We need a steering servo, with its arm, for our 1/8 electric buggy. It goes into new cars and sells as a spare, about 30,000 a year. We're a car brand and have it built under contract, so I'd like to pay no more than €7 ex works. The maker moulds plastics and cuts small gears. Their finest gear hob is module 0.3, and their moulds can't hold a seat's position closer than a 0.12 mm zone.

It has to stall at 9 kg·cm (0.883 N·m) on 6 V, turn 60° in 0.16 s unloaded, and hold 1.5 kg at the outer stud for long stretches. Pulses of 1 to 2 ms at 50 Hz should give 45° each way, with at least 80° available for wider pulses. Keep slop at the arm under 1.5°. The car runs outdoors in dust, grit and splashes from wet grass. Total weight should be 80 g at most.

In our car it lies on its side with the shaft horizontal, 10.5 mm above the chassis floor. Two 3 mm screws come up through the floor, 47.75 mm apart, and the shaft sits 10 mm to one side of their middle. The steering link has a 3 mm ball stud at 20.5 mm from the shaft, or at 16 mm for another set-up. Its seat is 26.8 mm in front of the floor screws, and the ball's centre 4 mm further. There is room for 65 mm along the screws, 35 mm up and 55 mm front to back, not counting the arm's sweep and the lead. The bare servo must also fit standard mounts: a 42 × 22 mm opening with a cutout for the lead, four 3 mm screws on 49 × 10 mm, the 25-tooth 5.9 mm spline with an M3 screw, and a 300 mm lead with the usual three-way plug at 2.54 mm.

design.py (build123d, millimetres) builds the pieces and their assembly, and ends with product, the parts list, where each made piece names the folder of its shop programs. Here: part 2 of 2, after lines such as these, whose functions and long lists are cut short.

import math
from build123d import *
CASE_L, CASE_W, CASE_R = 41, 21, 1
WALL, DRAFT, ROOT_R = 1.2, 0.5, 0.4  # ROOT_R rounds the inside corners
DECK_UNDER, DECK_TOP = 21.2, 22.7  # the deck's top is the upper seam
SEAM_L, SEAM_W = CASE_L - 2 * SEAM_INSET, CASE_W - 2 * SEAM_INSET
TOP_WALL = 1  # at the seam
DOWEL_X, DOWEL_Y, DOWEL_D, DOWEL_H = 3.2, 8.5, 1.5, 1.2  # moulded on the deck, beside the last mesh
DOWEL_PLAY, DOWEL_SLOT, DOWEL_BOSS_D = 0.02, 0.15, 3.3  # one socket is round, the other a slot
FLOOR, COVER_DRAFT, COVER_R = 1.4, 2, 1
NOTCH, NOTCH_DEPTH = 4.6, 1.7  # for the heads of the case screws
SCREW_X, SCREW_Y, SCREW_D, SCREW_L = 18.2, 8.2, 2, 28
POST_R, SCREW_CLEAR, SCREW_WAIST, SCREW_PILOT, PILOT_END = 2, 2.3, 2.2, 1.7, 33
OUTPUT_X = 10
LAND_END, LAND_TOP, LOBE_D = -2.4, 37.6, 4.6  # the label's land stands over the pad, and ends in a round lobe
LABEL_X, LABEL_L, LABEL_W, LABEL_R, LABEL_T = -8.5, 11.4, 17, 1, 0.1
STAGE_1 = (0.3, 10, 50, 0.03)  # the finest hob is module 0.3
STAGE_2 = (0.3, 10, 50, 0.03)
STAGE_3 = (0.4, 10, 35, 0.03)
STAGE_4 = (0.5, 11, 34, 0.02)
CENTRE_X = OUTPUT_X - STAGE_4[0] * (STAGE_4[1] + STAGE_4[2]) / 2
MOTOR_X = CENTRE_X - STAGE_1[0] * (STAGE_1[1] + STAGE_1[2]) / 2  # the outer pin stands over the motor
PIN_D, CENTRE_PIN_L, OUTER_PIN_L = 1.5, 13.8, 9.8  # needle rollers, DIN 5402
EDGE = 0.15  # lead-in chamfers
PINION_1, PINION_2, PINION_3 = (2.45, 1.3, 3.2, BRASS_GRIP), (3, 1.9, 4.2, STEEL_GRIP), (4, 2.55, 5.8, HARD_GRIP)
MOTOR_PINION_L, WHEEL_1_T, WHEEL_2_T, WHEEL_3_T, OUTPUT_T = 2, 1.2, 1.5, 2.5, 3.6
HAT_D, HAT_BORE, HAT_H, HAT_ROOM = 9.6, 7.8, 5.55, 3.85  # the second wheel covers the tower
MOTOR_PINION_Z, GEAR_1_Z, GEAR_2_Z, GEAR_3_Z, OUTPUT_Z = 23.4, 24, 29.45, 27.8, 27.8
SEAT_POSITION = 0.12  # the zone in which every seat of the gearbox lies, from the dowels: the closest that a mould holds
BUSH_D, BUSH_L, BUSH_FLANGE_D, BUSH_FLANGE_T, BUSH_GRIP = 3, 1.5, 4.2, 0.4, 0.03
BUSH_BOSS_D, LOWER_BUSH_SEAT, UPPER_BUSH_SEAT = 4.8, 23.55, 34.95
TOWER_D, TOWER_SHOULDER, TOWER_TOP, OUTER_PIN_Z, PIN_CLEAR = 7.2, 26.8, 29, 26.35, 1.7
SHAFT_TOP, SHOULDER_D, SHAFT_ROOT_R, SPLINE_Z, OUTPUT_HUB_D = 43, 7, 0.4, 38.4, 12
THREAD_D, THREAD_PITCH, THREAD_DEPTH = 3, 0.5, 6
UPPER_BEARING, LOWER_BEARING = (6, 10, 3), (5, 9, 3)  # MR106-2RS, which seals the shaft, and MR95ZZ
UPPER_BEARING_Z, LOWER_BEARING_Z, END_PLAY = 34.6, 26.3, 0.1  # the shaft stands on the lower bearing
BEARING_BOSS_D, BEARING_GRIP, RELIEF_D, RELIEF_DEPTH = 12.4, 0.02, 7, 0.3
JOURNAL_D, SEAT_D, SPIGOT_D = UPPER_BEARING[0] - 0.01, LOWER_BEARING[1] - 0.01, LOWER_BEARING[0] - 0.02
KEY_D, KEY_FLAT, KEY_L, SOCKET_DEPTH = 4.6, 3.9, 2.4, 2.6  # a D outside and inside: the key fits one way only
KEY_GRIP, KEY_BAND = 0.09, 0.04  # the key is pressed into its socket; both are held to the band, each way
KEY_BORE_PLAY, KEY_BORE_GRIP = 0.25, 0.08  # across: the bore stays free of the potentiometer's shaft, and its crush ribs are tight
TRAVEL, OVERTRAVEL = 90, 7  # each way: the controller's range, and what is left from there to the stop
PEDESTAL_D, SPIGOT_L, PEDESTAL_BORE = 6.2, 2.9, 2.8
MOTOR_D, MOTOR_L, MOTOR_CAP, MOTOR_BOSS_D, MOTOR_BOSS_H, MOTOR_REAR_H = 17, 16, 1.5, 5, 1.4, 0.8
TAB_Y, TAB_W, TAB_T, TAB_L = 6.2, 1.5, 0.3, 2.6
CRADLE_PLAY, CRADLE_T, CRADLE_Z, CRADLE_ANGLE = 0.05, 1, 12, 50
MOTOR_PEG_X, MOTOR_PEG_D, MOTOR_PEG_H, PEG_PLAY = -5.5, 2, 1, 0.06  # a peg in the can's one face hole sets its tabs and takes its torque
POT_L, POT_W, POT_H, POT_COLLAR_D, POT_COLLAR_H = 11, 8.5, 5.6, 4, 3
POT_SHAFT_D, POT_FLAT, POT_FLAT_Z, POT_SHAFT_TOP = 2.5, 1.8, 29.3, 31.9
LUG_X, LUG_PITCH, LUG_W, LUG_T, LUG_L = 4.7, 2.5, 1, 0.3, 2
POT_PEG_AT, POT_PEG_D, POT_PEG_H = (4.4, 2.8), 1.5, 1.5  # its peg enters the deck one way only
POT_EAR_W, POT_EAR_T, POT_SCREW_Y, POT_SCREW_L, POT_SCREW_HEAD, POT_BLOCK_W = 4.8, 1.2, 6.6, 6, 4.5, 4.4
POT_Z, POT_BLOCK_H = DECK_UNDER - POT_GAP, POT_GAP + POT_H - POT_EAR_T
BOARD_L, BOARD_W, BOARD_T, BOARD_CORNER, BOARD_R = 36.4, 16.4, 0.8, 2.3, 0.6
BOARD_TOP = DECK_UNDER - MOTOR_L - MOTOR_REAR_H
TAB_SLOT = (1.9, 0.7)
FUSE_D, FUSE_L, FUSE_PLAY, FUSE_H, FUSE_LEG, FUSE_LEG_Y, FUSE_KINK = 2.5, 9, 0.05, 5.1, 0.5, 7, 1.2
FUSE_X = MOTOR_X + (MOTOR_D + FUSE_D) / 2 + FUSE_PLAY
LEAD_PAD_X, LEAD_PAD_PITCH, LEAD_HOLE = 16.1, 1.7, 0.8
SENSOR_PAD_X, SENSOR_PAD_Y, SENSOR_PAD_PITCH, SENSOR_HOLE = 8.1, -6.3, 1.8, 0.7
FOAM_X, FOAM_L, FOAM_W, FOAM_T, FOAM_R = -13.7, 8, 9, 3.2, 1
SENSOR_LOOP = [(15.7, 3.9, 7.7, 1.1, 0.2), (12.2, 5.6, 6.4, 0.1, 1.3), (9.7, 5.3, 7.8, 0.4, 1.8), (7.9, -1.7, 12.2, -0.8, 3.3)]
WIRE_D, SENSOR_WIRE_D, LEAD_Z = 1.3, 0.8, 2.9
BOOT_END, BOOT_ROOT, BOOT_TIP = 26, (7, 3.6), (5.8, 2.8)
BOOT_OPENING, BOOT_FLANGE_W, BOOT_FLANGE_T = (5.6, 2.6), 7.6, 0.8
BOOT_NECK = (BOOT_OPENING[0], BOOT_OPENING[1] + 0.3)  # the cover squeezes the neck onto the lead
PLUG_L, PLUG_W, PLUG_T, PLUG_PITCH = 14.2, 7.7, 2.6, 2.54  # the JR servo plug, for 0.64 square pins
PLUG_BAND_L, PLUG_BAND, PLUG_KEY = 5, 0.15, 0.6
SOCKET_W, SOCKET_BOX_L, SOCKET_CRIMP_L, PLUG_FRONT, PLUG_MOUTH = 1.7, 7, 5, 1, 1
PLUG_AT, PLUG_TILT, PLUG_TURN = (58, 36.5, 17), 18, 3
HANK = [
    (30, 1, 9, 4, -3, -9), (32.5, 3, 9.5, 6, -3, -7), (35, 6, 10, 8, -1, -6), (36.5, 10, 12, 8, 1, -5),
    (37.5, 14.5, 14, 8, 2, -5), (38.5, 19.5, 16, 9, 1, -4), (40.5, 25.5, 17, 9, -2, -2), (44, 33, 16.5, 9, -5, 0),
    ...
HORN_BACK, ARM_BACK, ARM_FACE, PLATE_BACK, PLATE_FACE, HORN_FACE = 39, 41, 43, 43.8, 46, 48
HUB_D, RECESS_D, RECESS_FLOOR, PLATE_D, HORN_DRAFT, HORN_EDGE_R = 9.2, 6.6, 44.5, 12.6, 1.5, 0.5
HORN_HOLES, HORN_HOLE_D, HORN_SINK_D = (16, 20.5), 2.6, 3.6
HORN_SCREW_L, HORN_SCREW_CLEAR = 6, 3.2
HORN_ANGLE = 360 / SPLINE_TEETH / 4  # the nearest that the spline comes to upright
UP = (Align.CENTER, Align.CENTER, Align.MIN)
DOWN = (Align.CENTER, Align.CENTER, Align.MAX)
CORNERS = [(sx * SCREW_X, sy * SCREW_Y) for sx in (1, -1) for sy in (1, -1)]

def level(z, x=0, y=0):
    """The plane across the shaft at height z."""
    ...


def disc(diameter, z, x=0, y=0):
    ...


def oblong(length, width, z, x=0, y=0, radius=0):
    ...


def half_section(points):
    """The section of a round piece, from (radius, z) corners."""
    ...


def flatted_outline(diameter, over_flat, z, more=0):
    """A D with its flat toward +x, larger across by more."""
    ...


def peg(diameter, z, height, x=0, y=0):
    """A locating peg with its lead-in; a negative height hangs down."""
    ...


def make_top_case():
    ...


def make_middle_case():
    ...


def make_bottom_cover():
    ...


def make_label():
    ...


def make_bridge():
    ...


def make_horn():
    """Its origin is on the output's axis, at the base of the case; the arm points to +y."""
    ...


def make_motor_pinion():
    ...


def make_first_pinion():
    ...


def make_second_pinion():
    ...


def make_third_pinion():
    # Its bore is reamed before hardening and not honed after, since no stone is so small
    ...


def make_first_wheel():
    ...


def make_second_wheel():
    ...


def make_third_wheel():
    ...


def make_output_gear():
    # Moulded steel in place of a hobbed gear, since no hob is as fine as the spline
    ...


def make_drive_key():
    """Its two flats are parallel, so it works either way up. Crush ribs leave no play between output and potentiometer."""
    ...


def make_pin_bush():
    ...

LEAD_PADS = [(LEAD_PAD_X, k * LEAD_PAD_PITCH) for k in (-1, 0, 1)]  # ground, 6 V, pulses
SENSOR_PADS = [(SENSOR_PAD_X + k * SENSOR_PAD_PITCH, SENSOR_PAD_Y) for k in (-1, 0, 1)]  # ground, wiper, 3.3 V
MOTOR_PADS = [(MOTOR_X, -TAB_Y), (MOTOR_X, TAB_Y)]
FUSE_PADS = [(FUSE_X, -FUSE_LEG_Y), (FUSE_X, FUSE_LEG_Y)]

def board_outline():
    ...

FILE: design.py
def make_board():
    """Its chips stand on +z, toward the bottom cover, so its y is the servo's -y."""
    with BuildPart() as board:
        extrude(board_outline(), BOARD_T)
        with BuildSketch():
            for pads, hole in ((LEAD_PADS, LEAD_HOLE), (SENSOR_PADS, SENSOR_HOLE), (FUSE_PADS, LEAD_HOLE)):
                with Locations(*[(x, -y) for x, y in pads]):
                    Circle(hole / 2)
            with Locations(*MOTOR_PADS):
                SlotOverall(*TAB_SLOT)
        extrude(amount=BOARD_T, mode=Mode.SUBTRACT)
    return board.part


def make_foam_pad():
    """Drawn at its free thickness; the cover squeezes it by a third."""
    with BuildPart() as pad:
        extrude(oblong(FOAM_L, FOAM_W, 0, radius=FOAM_R), FOAM_T)
    return pad.part


def boot_section(x, size, radius):
    with BuildSketch(Plane.YZ.offset(x)) as outline:
        RectangleRounded(*size, radius)
    return outline.sketch


def make_cable_boot():
    """Its origin is on the lead's axis, in the outer face of the case."""
    length = BOOT_END - CASE_L / 2
    with BuildPart() as boot:
        loft([boot_section(0, BOOT_ROOT, 0.6), boot_section(length, BOOT_TIP, 0.6)])
        extrude(boot_section(-WALL, BOOT_NECK, 0.2), WALL)
        extrude(boot_section(-WALL, (BOOT_FLANGE_W, BOOT_OPENING[1]), 0.2), -BOOT_FLANGE_T)
        with BuildSketch(Plane.YZ):
            SlotOverall(3 * WIRE_D, WIRE_D)
        extrude(amount=length, both=True, mode=Mode.SUBTRACT)
    return boot.part


# ---------------------------------------------------------------- bought parts

def make_motor():
    """The front of the can lies on z = 0."""
    with BuildPart() as motor:
        Cylinder(MOTOR_D / 2, MOTOR_L - MOTOR_CAP, align=DOWN)
        fillet(motor.faces().sort_by(Axis.Z)[-1].edges(), 0.7)
        Cylinder(MOTOR_D / 2 - 0.4, MOTOR_L, align=DOWN)
        Cylinder(MOTOR_BOSS_D / 2, MOTOR_BOSS_H, align=UP)
        chamfer(motor.faces().sort_by(Axis.Z)[-1].edges(), 0.3)
        with Locations((0, 0, -MOTOR_L)):
            Cylinder(MOTOR_BOSS_D / 2, MOTOR_REAR_H, align=DOWN)
            with GridLocations(1, 2 * TAB_Y, 1, 2):
                Box(TAB_W, TAB_T, TAB_L, align=DOWN)
        extrude(disc(MOTOR_PEG_D, 0, MOTOR_PEG_X), -MOTOR_PEG_H - 0.5, mode=Mode.SUBTRACT)
        with Locations((0, 0, -MOTOR_L)):
            Cylinder(PIN_D / 2 + 0.02, MOTOR_L + MOTOR_BOSS_H, align=UP, mode=Mode.SUBTRACT)
    return motor.part


def make_motor_shaft():
    with BuildPart() as shaft:
        extrude(disc(PIN_D, 0.05 - MOTOR_L), MOTOR_L - 0.05 + MOTOR_PINION_Z + MOTOR_PINION_L - DECK_UNDER)
        chamfer(shaft.faces().sort_by(Axis.Z)[-1].edges(), 0.2)
    return shaft.part


def make_potentiometer():
    """The face that looks toward the deck lies on z = 0."""
    with BuildPart() as body:
        extrude(oblong(POT_L, POT_W, 0, radius=0.6), -POT_H)
        with BuildSketch(level(-POT_H)):
            SlotCenterToCenter(2 * POT_SCREW_Y, POT_EAR_W, rotation=90)
            with GridLocations(1, 2 * POT_SCREW_Y, 1, 2):
                Circle(SCREW_CLEAR / 2, mode=Mode.SUBTRACT)
        extrude(amount=POT_EAR_T)
        Cylinder(POT_COLLAR_D / 2, POT_COLLAR_H, align=UP)
        add(peg(POT_PEG_D, 0, POT_PEG_H, *POT_PEG_AT))
        with Locations((LUG_X, 0, -POT_H)), GridLocations(1, LUG_PITCH, 1, 3):
            Box(LUG_T, LUG_W, LUG_L, align=DOWN)
        extrude(disc(POT_SHAFT_D + 0.04, -POT_H / 2), POT_H / 2 + POT_COLLAR_H, mode=Mode.SUBTRACT)
    return body.part


def make_potentiometer_shaft():
    with BuildPart() as shaft:
        extrude(disc(POT_SHAFT_D, 0.05 - POT_H / 2), POT_H / 2 - 0.05 + POT_FLAT_Z - POT_Z)
        extrude(flatted_outline(POT_SHAFT_D, POT_FLAT, POT_FLAT_Z - POT_Z), POT_SHAFT_TOP - POT_FLAT_Z)
        chamfer(shaft.faces().sort_by(Axis.Z)[-1].edges(), 0.3)
    return shaft.part


def make_thermal_fuse():
    """Its legs are drawn square; their kinks stand on the board, at z = 0."""
    with BuildPart() as fuse:
        with Locations((0, 0, FUSE_H)):
            Cylinder(FUSE_D / 2, FUSE_L, rotation=(90, 0, 0))
            Box(FUSE_LEG, 2 * FUSE_LEG_Y, FUSE_LEG)
        with Locations((0, FUSE_LEG_Y, 0), (0, -FUSE_LEG_Y, 0)):
            Box(FUSE_LEG, FUSE_LEG, FUSE_H + FUSE_LEG / 2, align=UP)
            Box(FUSE_KINK, FUSE_LEG, FUSE_LEG, align=UP)
            Box(FUSE_LEG, FUSE_LEG, BOARD_T + 0.6, align=DOWN)
    return fuse.part


def make_inner_ring(bore, outside, width):
    rim = bore / 2 + 0.28 * (outside - bore) / 2
    with BuildPart() as ring:
        revolve(half_section([(bore / 2, 0), (rim, 0), (rim, width), (bore / 2, width)]))
        chamfer(ring.faces().filter_by(GeomType.CYLINDER).sort_by(SortBy.AREA)[0].edges().filter_by(GeomType.CIRCLE), 0.1)
    return ring.part


def make_outer_ring(bore, outside, width):
    """With the balls and shields or seals."""
    section = (outside - bore) / 2
    gap, rim, edge = bore / 2 + 0.28 * section + 0.02, outside / 2 - 0.28 * section, outside / 2
    with BuildPart() as ring:
        revolve(half_section([(gap, 0.2), (rim, 0.2), (rim, 0), (edge - 0.1, 0), (edge, 0.1), (edge, width - 0.1),
                              (edge - 0.1, width), (rim, width), (rim, width - 0.2), (gap, width - 0.2)]))
    return ring.part


def make_pin(length):
    with BuildPart() as pin:
        Cylinder(PIN_D / 2, length, align=UP)
        chamfer(pin.edges().filter_by(GeomType.CIRCLE), EDGE)
    return pin.part


def cross_head_screw(length, head_d, head_h, flange_d=0):
    """A thread-forming pan head screw for plastics; the head bears on z = 0."""
    with BuildPart() as screw:
        Cylinder(head_d / 2, head_h, align=UP)
        fillet(screw.faces().sort_by(Axis.Z)[-1].edges(), head_h / 2)
        if flange_d:
            Cylinder(flange_d / 2, 0.5, align=UP)
        Cylinder(SCREW_D / 2, length, align=DOWN)
        chamfer(screw.faces().sort_by(Axis.Z)[0].edges(), 0.4)
        with BuildSketch(level(head_h)):
            Rectangle(2, 0.5)
            Rectangle(0.5, 2)
        extrude(amount=-0.9, mode=Mode.SUBTRACT)
    return screw.part


def make_case_screw():
    return cross_head_screw(SCREW_L, 3.8, 1.6)


def make_potentiometer_screw():
    return cross_head_screw(POT_SCREW_L, 3.5, 1.6, POT_SCREW_HEAD)


def make_horn_screw():
    """ISO 7380 M3."""
    with BuildPart() as screw:
        with BuildSketch(Plane.XZ):
            with BuildLine():
                Polyline((1.2, 1.65), (0, 1.65), (0, -HORN_SCREW_L), (THREAD_D / 2 - 0.35, -HORN_SCREW_L),
                         (THREAD_D / 2, 0.35 - HORN_SCREW_L), (THREAD_D / 2, 0), (2.85, 0), (2.85, 0.3))
                RadiusArc((2.85, 0.3), (1.2, 1.65), -3.2)
            make_face()
        revolve()
        with BuildSketch(level(1.65)):
            RegularPolygon(1, 6, major_radius=False)
        extrude(amount=-1.1, mode=Mode.SUBTRACT)
    return screw.part


def make_plug():
    """The wires enter at x = 0."""
    with BuildPart() as plug:
        Box(PLUG_L, PLUG_W, PLUG_T, align=(Align.MIN, Align.CENTER, Align.CENTER))
        chamfer(plug.edges().filter_by(Axis.X).group_by(Axis.Z)[-1], PLUG_KEY)
        Box(PLUG_BAND_L, PLUG_W + 2 * PLUG_BAND, PLUG_T + 2 * PLUG_BAND, align=(Align.MIN, Align.CENTER, Align.CENTER))
        with GridLocations(1, PLUG_PITCH, 1, 3):
            Box(2 * (PLUG_L - PLUG_FRONT), SOCKET_W, SOCKET_W, mode=Mode.SUBTRACT)
            Box(2 * PLUG_L, PLUG_MOUTH, PLUG_MOUTH, mode=Mode.SUBTRACT)
        with Locations((PLUG_L - PLUG_FRONT - SOCKET_BOX_L / 2, 0, -PLUG_T / 2)), GridLocations(1, PLUG_PITCH, 1, 3):
            Box(SOCKET_BOX_L / 2, PLUG_MOUTH, PLUG_T, mode=Mode.SUBTRACT)  # latch windows
    return plug.part


def make_plug_socket():
    """The crimp barrel lies at -x, the box for the pin at +x."""
    with BuildPart() as socket:
        with BuildSketch(Plane.YZ):
            Rectangle(SOCKET_W, SOCKET_W)
            Rectangle(PLUG_MOUTH, PLUG_MOUTH, mode=Mode.SUBTRACT)
        extrude(amount=SOCKET_BOX_L)
        with BuildSketch(Plane.YZ):
            Circle(SOCKET_W / 2 - 0.05)
            Circle(WIRE_D / 2, mode=Mode.SUBTRACT)
        extrude(amount=-SOCKET_CRIMP_L)
    return socket.part


# ---------------------------------------------------------------- assembly

SERVO = Pos(0, 0, CASE_W / 2) * Rot(90, 0, 0)
PLUG = Pos(*PLUG_AT) * Rot(0, 0, PLUG_TURN) * Rot(PLUG_TILT, 0, 0)
SOCKET_X = PLUG_L - PLUG_FRONT - SOCKET_BOX_L
FLIP = Rot(180, 0, 0)


def at(x, z, turn=0, y=0):
    """A place in the servo's frame."""
    return SERVO * Pos(x, y, z) * Rot(0, 0, turn)


def spot(x, y, z, frame=SERVO):
    return [round(v, 3) for v in (frame * Pos(x, y, z)).position]


def heading(x, y, z, frame=SERVO):
    return [round(v, 3) for v in (frame * Pos(x, y, z)).position - frame.position]


def bends(way):
    """The inner points of a wire's way, each with its direction."""
    return [["case", list(here), list(((after - here).normalized() + (here - before).normalized()).normalized())] for before, here, after in zip(way, way[1:], way[2:])]


def lead_core(k):
    """One core of the lead, from its pad to its socket: -1 brown, 0 red, 1 orange."""
    way = [Vector(spot(BOOT_END, k * WIRE_D, LEAD_Z))]
    way += [Vector(row[:3]) - Vector(row[3:]).normalized() * k * WIRE_D for row in HANK]
    way.append(Vector(spot(0, -k * PLUG_PITCH, 0, PLUG)))
    outward, into_plug = heading(1, 0, 0), heading(1, 0, 0, PLUG)
    through = [["case", spot(*LEAD_PADS[k + 1], LEAD_Z), outward], ["case", spot(CASE_L / 2 - WALL - BOOT_FLANGE_T, k * WIRE_D, LEAD_Z), outward],
               ["case", list(way[0]), outward]]
    return through + bends(way) + [["case", list(way[-1]), into_plug], ["case", spot(SOCKET_X - 1, -k * PLUG_PITCH, 0, PLUG), into_plug]]


def sensor_wire(k):
    """From a lug of the potentiometer, through its loop of slack, to its hole in the board."""
    down = heading(0, 0, -1)
    lug, hole = spot(OUTPUT_X + LUG_X, -k * LUG_PITCH, POT_Z - POT_H - LUG_L), spot(*SENSOR_PADS[k + 1], BOARD_TOP)
    way = [Vector(lug), *[Vector(spot(x + k * dx, y + k * dy, z)) for x, y, z, dx, dy in SENSOR_LOOP], Vector(hole)]
    return [["case", lug, down], *bends(way), ["case", hole, down]]


if __name__ == "__main__":
    bush, case_screw, pot_screw, socket = make_pin_bush(), make_case_screw(), make_potentiometer_screw(), make_plug_socket()
    key_z = LOWER_BEARING_Z + LOWER_BEARING[2] + RELIEF_DEPTH + SOCKET_DEPTH - KEY_L
    assembly = Compound(children=[
        SERVO * make_middle_case(),  # Middle case-1
        SERVO * make_top_case(),  # Top case-1
        SERVO * make_bottom_cover(),  # Bottom cover-1
        SERVO * make_bridge(),  # Bridge-1
        at(OUTPUT_X, 0, HORN_ANGLE) * make_horn(),  # Horn-1
        at(OUTPUT_X, RECESS_FLOOR) * make_horn_screw(),  # Horn screw-1
        at(LABEL_X, LAND_TOP) * make_label(),  # Label-1
        *[at(x, NOTCH_DEPTH, y=y) * FLIP * case_screw for x, y in CORNERS],  # Case screw
        at(MOTOR_X, DECK_UNDER) * make_motor(),  # Motor-1
        at(MOTOR_X, DECK_UNDER) * make_motor_shaft(),  # Motor shaft-1
        at(MOTOR_X, MOTOR_PINION_Z, 180 / STAGE_1[1]) * make_motor_pinion(),  # Motor pinion-1
        at(CENTRE_X, GEAR_1_Z + PINION_1[1] - WHEEL_1_T) * make_first_wheel(),  # First wheel-1
        at(CENTRE_X, GEAR_1_Z, 180 / STAGE_2[1]) * make_first_pinion(),  # First pinion-1
        at(MOTOR_X, GEAR_2_Z + PINION_2[1] - HAT_H) * make_second_wheel(),  # Second wheel-1
        at(MOTOR_X, GEAR_2_Z) * make_second_pinion(),  # Second pinion-1
        at(CENTRE_X, GEAR_3_Z + PINION_3[0] + WHEEL_3_T) * FLIP * make_third_wheel(),  # Third wheel-1
        at(CENTRE_X, GEAR_3_Z, 180 / STAGE_4[1]) * make_third_pinion(),  # Third pinion-1
        at(OUTPUT_X, OUTPUT_Z) * make_output_gear(),  # Output gear-1
        at(OUTPUT_X, key_z) * make_drive_key(),  # Drive key-1
        at(CENTRE_X, LOWER_BUSH_SEAT - BUSH_L) * make_pin(CENTRE_PIN_L),  # Centre pin-1
        at(MOTOR_X, OUTER_PIN_Z) * make_pin(OUTER_PIN_L),  # Outer pin-1
        at(CENTRE_X, LOWER_BUSH_SEAT + BUSH_FLANGE_T) * FLIP * bush,  # Pin bush-1
        at(MOTOR_X, TOWER_TOP + BUSH_FLANGE_T) * FLIP * bush,  # Pin bush-2
        *[at(x, UPPER_BUSH_SEAT - BUSH_FLANGE_T) * bush for x in (CENTRE_X, MOTOR_X)],  # Pin bush
        at(OUTPUT_X, UPPER_BEARING_Z) * make_inner_ring(*UPPER_BEARING),  # Upper bearing inner ring-1
        at(OUTPUT_X, UPPER_BEARING_Z) * make_outer_ring(*UPPER_BEARING),  # Upper bearing outer ring-1
        at(OUTPUT_X, LOWER_BEARING_Z) * make_inner_ring(*LOWER_BEARING),  # Lower bearing inner ring-1
        at(OUTPUT_X, LOWER_BEARING_Z) * make_outer_ring(*LOWER_BEARING),  # Lower bearing outer ring-1
        at(OUTPUT_X, POT_Z) * make_potentiometer(),  # Potentiometer-1
        at(OUTPUT_X, POT_Z) * make_potentiometer_shaft(),  # Potentiometer shaft-1
        *[at(OUTPUT_X, POT_Z - POT_H, y=y) * FLIP * pot_screw for y in (POT_SCREW_Y, -POT_SCREW_Y)],  # Potentiometer screw
        at(0, BOARD_TOP) * FLIP * make_board(),  # Board-1
        at(FUSE_X, BOARD_TOP) * make_thermal_fuse(),  # Thermal fuse-1
        at(FOAM_X, FLOOR) * make_foam_pad(),  # Foam pad-1
        at(CASE_L / 2, LEAD_Z) * make_cable_boot(),  # Cable boot-1
        PLUG * make_plug(),  # Plug-1
        *[PLUG * Pos(SOCKET_X, k * PLUG_PITCH, 0) * socket for k in (1, 0, -1)],  # Plug socket
    ])

    SHAFTWARD, BASEWARD = heading(0, 0, 1), heading(0, 0, -1)
    BLACK, STALL = "#2b2c2a plastic", 0.883  # N m, 9 kg cm
    MOTOR = "brushed DC motor 17 x 16, 6 V, 16900 rpm, stall 5.3 mN m at 1.6 A"
    POT = "servo potentiometer 5k linear, 220 deg, D shaft 2.5, with two ears and a locating peg"
    LEAD = "servo lead 3 x 26 AWG, 300 mm, with JR plug, 3 A"
    MR106, MR95 = "ball bearing MR106-2RS 6 x 10 x 3", "ball bearing MR95ZZ 5 x 9 x 3"

    def made(name, material, finish, **more):
        return {name: {"folder": name.lower().replace(" ", "_"), "material": material, "finish": finish, **more}}

    def roller(length):
        return {"bought": f"needle roller {PIN_D} x {length}, DIN 5402", "material": "hardened steel, 60 HRC", "finish": "ground steel"}

    def forming_screw(name, length):
        return {"bought": f"thread-forming {name} screw for plastics {SCREW_D} x {length}", "material": "steel", "finish": "nickel",
                "threads": [{"male": True, "d": SCREW_D, "pitch": -0.7, "from": [0, 0, 0], "to": [0, 0, -length]}]}

    def shaft(name, x):
        return {"name": name, "type": "hinge", "on": "case", "moves": name, "at": spot(x, 0, OUTPUT_Z), "axis": SHAFTWARD}

    def mesh(follows, drive, stage, pinion_copy, wheel_copy):
        return {"follows": follows, "drive": drive, "ratio": -stage[2] / stage[1], "between": [pinion_copy, wheel_copy]}

    def datums(diameter):
        """The seam, and the flanks of the two dowels or of their sockets."""
        return [[0, (SEAM_W - TOP_WALL) / 2, DECK_TOP], *[[DOWEL_X + diameter / 2, side * DOWEL_Y, DECK_TOP + DOWEL_H / 2] for side in (1, -1)]]

    def seat(x, z, diameter):
        return {"at": [x, 0, z], "d": diameter, "position": SEAT_POSITION}

    def key_face(z, diameter):
        return {"at": [-diameter / 2, 0, z], "size": [-KEY_BAND, KEY_BAND]}

    def put(*copies, way=SHAFTWARD, travel=20):
        return {"put": list(copies), "from": way, "travel": travel}

    product = {
        "name": "RC steering servo with bridge and horn",
        "yearly": 30000,
        "pieces": {
            **made("Middle case", "PBT-GF30", BLACK),
            **made("Top case", "PBT-GF30", BLACK),
            **made("Bottom cover", "PBT-GF30", BLACK),
            **made("Bridge", "PA6-GF30", BLACK),
            **made("Horn", "PA6-GF30", BLACK),
            **made("Label", "PET", "white plastic"),
            **made("Motor pinion", "brass C360", "brass"),
            **made("First wheel", "brass C360", "brass"),
            **made("Second wheel", "alloy steel 42CrMo4", "steel"),
            **made("Third wheel", "alloy steel 42CrMo4", "steel"),
            **made("First pinion", "alloy steel 42CrMo4", "steel"),
            **made("Second pinion", "alloy steel 42CrMo4", "steel"),
            **made("Third pinion", "case-hardening steel 16MnCr5", "steel"),
            **made("Output gear", "case-hardening steel 16MnCr5", "blackened steel", threads=[
                {"male": False, "d": THREAD_D, "pitch": THREAD_PITCH, "from": [0, 0, SHAFT_TOP - OUTPUT_Z], "to": [0, 0, SHAFT_TOP - OUTPUT_Z - THREAD_DEPTH]}]),
            **made("Drive key", "PA6", "white plastic"),
            **made("Pin bush", "brass C360", "brass"),
            **made("Board", "FR4", "green"),
            **made("Foam pad", "foam", "dark grey foam"),
            **made("Cable boot", "TPE", "black rubber"),
            "Motor": {"bought": MOTOR, "material": "steel", "finish": "zinc steel", "grams": 16},
            "Motor shaft": {"bought": MOTOR, "material": "steel", "finish": "steel", "grams": 0.3},
            "Potentiometer": {"bought": POT, "material": "PBT-GF30", "finish": "black plastic", "grams": 1.2},
            "Potentiometer shaft": {"bought": POT, "material": "acetal (POM)", "finish": "black plastic", "grams": 0.1},
            "Upper bearing inner ring": {"bought": MR106, "material": "bearing steel 100Cr6", "finish": "steel", "grams": 0.25},
            "Upper bearing outer ring": {"bought": MR106, "material": "bearing steel 100Cr6", "finish": "steel", "grams": 0.5},
            "Lower bearing inner ring": {"bought": MR95, "material": "bearing steel 100Cr6", "finish": "steel", "grams": 0.2},
            "Lower bearing outer ring": {"bought": MR95, "material": "bearing steel 100Cr6", "finish": "steel", "grams": 0.4},
            "Thermal fuse": {"bought": "thermal fuse 115 C, 2 A, axial, insulated body 2.5 x 9", "material": "PBT-GF30", "finish": "white plastic", "grams": 0.2},
            "Centre pin": roller(CENTRE_PIN_L),
            "Outer pin": roller(OUTER_PIN_L),
            "Case screw": forming_screw("pan head", SCREW_L),
            "Potentiometer screw": forming_screw("washer head", POT_SCREW_L),
            "Horn screw": {"bought": f"ISO7380 M{THREAD_D}x{HORN_SCREW_L}, thread lock", "finish": "blackened steel"},
            "Plug": {"bought": LEAD, "material": "PA6", "finish": BLACK, "grams": 0.3},
            "Plug socket": {"bought": LEAD, "material": "phosphor bronze", "finish": "gold", "grams": 0.1},
        },
        "bodies": {
            "case": ["Middle case-1"],
            "output": ["Output gear-1", "Drive key-1", "Potentiometer shaft-1", "Upper bearing inner ring-1",
                       "Lower bearing outer ring-1", "Horn-1", "Horn screw-1"],
            "third gear": ["Third pinion-1", "Third wheel-1"],
            "second gear": ["Second pinion-1", "Second wheel-1"],
            "first gear": ["First pinion-1", "First wheel-1"],
            "rotor": ["Motor shaft-1", "Motor pinion-1"],
        },
        "joins": [
            ["Motor pinion-1", "Motor shaft-1", "press"],
            *[[f"{n} wheel-1", f"{n} pinion-1", "press"] for n in ("First", "Second", "Third")],
            # Key and horn are push fits that take up backlash; flats and spline carry the torque
            ["Drive key-1", "Output gear-1", "press"],
            ["Potentiometer shaft-1", "Drive key-1", "press"],
            ["Horn-1", "Output gear-1", "press"],
            ["Lower bearing outer ring-1", "Output gear-1", "press"],
            # In its moulded seat the upper ring ranges from snug to tight; a shoulder holds it along the shaft
            ["Upper bearing outer ring-1", "Top case-1", "press"],
            ["Pin bush-1", "Middle case-1", "press"],
            ["Pin bush-2", "Middle case-1", "press"],
            ["Pin bush-3", "Top case-1", "press"],
            ["Pin bush-4", "Top case-1", "press"],
            ["Motor-1", "Middle case-1", "glue"],
            ["Board-1", "Motor-1", "solder"],
            ["Thermal fuse-1", "Board-1", "solder"],
            ["Label-1", "Top case-1", "glue"],
            ["Foam pad-1", "Bottom cover-1", "glue"],
        ],
        "joints": [
            {**shaft("output", OUTPUT_X), "range": [-TRAVEL, TRAVEL]},
            shaft("third gear", CENTRE_X), shaft("second gear", MOTOR_X), shaft("first gear", CENTRE_X), shaft("rotor", MOTOR_X),
        ],
        "stops": [{"joint": "output", "at": way * (TRAVEL + OVERTRAVEL), "between": ["Output gear-1", "Top case-1"]} for way in (-1, 1)],
        "couples": [
            mesh("third gear", "output", STAGE_4, "Third pinion-1", "Output gear-1"),
            mesh("second gear", "third gear", STAGE_3, "Second pinion-1", "Third wheel-1"),
            mesh("first gear", "second gear", STAGE_2, "First pinion-1", "Second wheel-1"),
            mesh("rotor", "first gear", STAGE_1, "Motor pinion-1", "First wheel-1"),
        ],
        # Behind 0.16 ohm of lead, fuse and bridge the motor stalls at 1.53 A and 5.08 mN m, x 270 x 0.65; 0.16 s for 60 degrees
        "drives": [{"joint": "output", "by": ["Motor-1", "Motor shaft-1"], "rated": 0.3, "peak": STALL, "speed": 375, "brake": False}],
        "tools": [{"on": "Horn-1", "at": spot(0, HORN_HOLES[1], ARM_BACK, at(OUTPUT_X, 0, HORN_ANGLE)), "payload_kg": 1.5}],
        # 6 V, 1.53 A at stall: from the car's receiver by the red and brown cores (J1), through the thermal fuse (F1), to the storage capacitor (C1), the H-bridge (Q1 to Q4) and the regulator (U2)
        # 3.3 V, 6 mA: from U2 to the controller (U1) and the potentiometer
        # Motor: its tabs are soldered into the board (M1); the H-bridge drives, brakes or frees it, and no state of its two inputs shorts the supply
        # Potentiometer: three slack wires to the board (RV1), its wiper on the controller's converter
        # Pulses of 1 to 2 ms at 50 Hz: by the orange core to the controller, which is to stop the motor when they cease, and to ease it when the output stays blocked
        # The controller's program is loaded at TP1 and is not part of this design
        "cables": [
            *[{"d": WIRE_D, "finish": colour, "through": lead_core(k)} for k, colour in ((-1, "#5a3634 plastic"), (0, "#c8282c plastic"), (1, "#e08a24 plastic"))],
            *[{"d": SENSOR_WIRE_D, "finish": colour, "through": sensor_wire(k)} for k, colour in ((-1, "black plastic"), (0, "white plastic"), (1, "red plastic"))],
        ],
        # Both halves of the gearbox are gauged from the seam and the dowels
        "tolerances": {
            "Middle case": {"datums": datums(DOWEL_D), "features": [
                seat(OUTPUT_X, LOWER_BEARING_Z + SPIGOT_L / 2, SPIGOT_D),
                seat(CENTRE_X, LOWER_BUSH_SEAT - BUSH_L / 2, BUSH_D),
                seat(MOTOR_X, TOWER_TOP - BUSH_L / 2, BUSH_D),
                seat(MOTOR_X, DECK_UNDER + MOTOR_BOSS_H / 2, MOTOR_BOSS_D + CRADLE_PLAY)]},
            "Top case": {"datums": datums(DOWEL_D + DOWEL_PLAY), "features": [
                seat(OUTPUT_X, UPPER_BEARING_Z + UPPER_BEARING[2] / 2, UPPER_BEARING[1] - BEARING_GRIP),
                *[seat(x, UPPER_BUSH_SEAT + BUSH_L / 2, BUSH_D) for x in (CENTRE_X, MOTOR_X)]]},
            "Output gear": {"features": [key_face(key_z + KEY_L / 2 - OUTPUT_Z, KEY_D)]},
            "Drive key": {"features": [key_face(KEY_L / 2, d) for d in (KEY_D + KEY_GRIP, POT_SHAFT_D + KEY_BORE_PLAY)]},
        },
        "order": [
            put("Middle case-1"),
            put("Pin bush-1", "Pin bush-2"),
            put("Outer pin-1"),
            put("Potentiometer-1", "Potentiometer shaft-1", way=BASEWARD, travel=35),
            put("Potentiometer screw-1", "Potentiometer screw-2", way=BASEWARD),
            {"group": "first gear", "steps": [put("First wheel-1"), put("First pinion-1")]},
            {"put": ["@first gear"], "path": [heading(1, 6, 0), heading(0, 0, 20)]},
            put("Centre pin-1"),
            {"group": "motor", "steps": [put("Motor-1", "Motor shaft-1"), put("Motor pinion-1")]},
            put("@motor", way=BASEWARD, travel=30),
            # Lead and sensor wires are soldered while the board lies beside the case; lead and boot go in with it
            {"group": "board", "steps": [put("Board-1"), put("Thermal fuse-1")]},
            put("@board", way=BASEWARD),
            put("Cable boot-1", way=BASEWARD),
            {"group": "second gear", "steps": [put("Second wheel-1"), put("Second pinion-1")]},
            put("@second gear"),
            {"group": "output", "steps": [put("Output gear-1"), put("Drive key-1", way=BASEWARD),
                                          put("Lower bearing outer ring-1", "Lower bearing inner ring-1", way=BASEWARD)]},
            put("@output"),
            {"group": "third gear", "steps": [put("Third wheel-1"), put("Third pinion-1", way=BASEWARD)]},
            put("@third gear"),  # teeth and pins are greased here; the grease is no piece
            {"group": "top", "steps": [put("Top case-1"), put("Pin bush-3", "Pin bush-4", way=BASEWARD),
                                       put("Upper bearing outer ring-1", "Upper bearing inner ring-1", way=BASEWARD)]},
            # Both seams are closed on a bead of sealing compound, which is no piece either
            put("@top", travel=25),
            {"group": "cover", "steps": [put("Bottom cover-1"), put("Foam pad-1")]},
            put("@cover", way=BASEWARD),
            put(*[f"Case screw-{k}" for k in range(1, 5)], way=BASEWARD, travel=35),
            put("Label-1"),
            put("Bridge-1", way=heading(0, 1, 0), travel=30),
            put("Horn-1"),
            put("Horn screw-1"),
            # The plug comes crimped on the lead and has been there since the board went in
            put("Plug-1", *[f"Plug socket-{k}" for k in range(1, 4)], way=[1, 0, 0]),
        ],
        "show": [
            {"move": {"output": 45}, "seconds": 0.8},
            {"move": {"output": -45}, "seconds": 1.2},
            {"move": {"output": TRAVEL}, "seconds": 1.4},
            {"move": {"output": -TRAVEL}, "seconds": 1.8},
            {"move": {"output": 0}, "seconds": 1},
        ],
        # The car's own screws hold both pieces: two in the bridge's feet, and four through the ears into its legs.
        "stands": False,
        "part_of": "1/8 scale buggy",
        "mounted": ["Bridge-1", "Top case-1"],
        "spec": {"grams": 70, "volts": 6, "watts": 9, "use": "car, outdoor", "loads": [{"joint": "output", "newton_metres": STALL}]},
    }
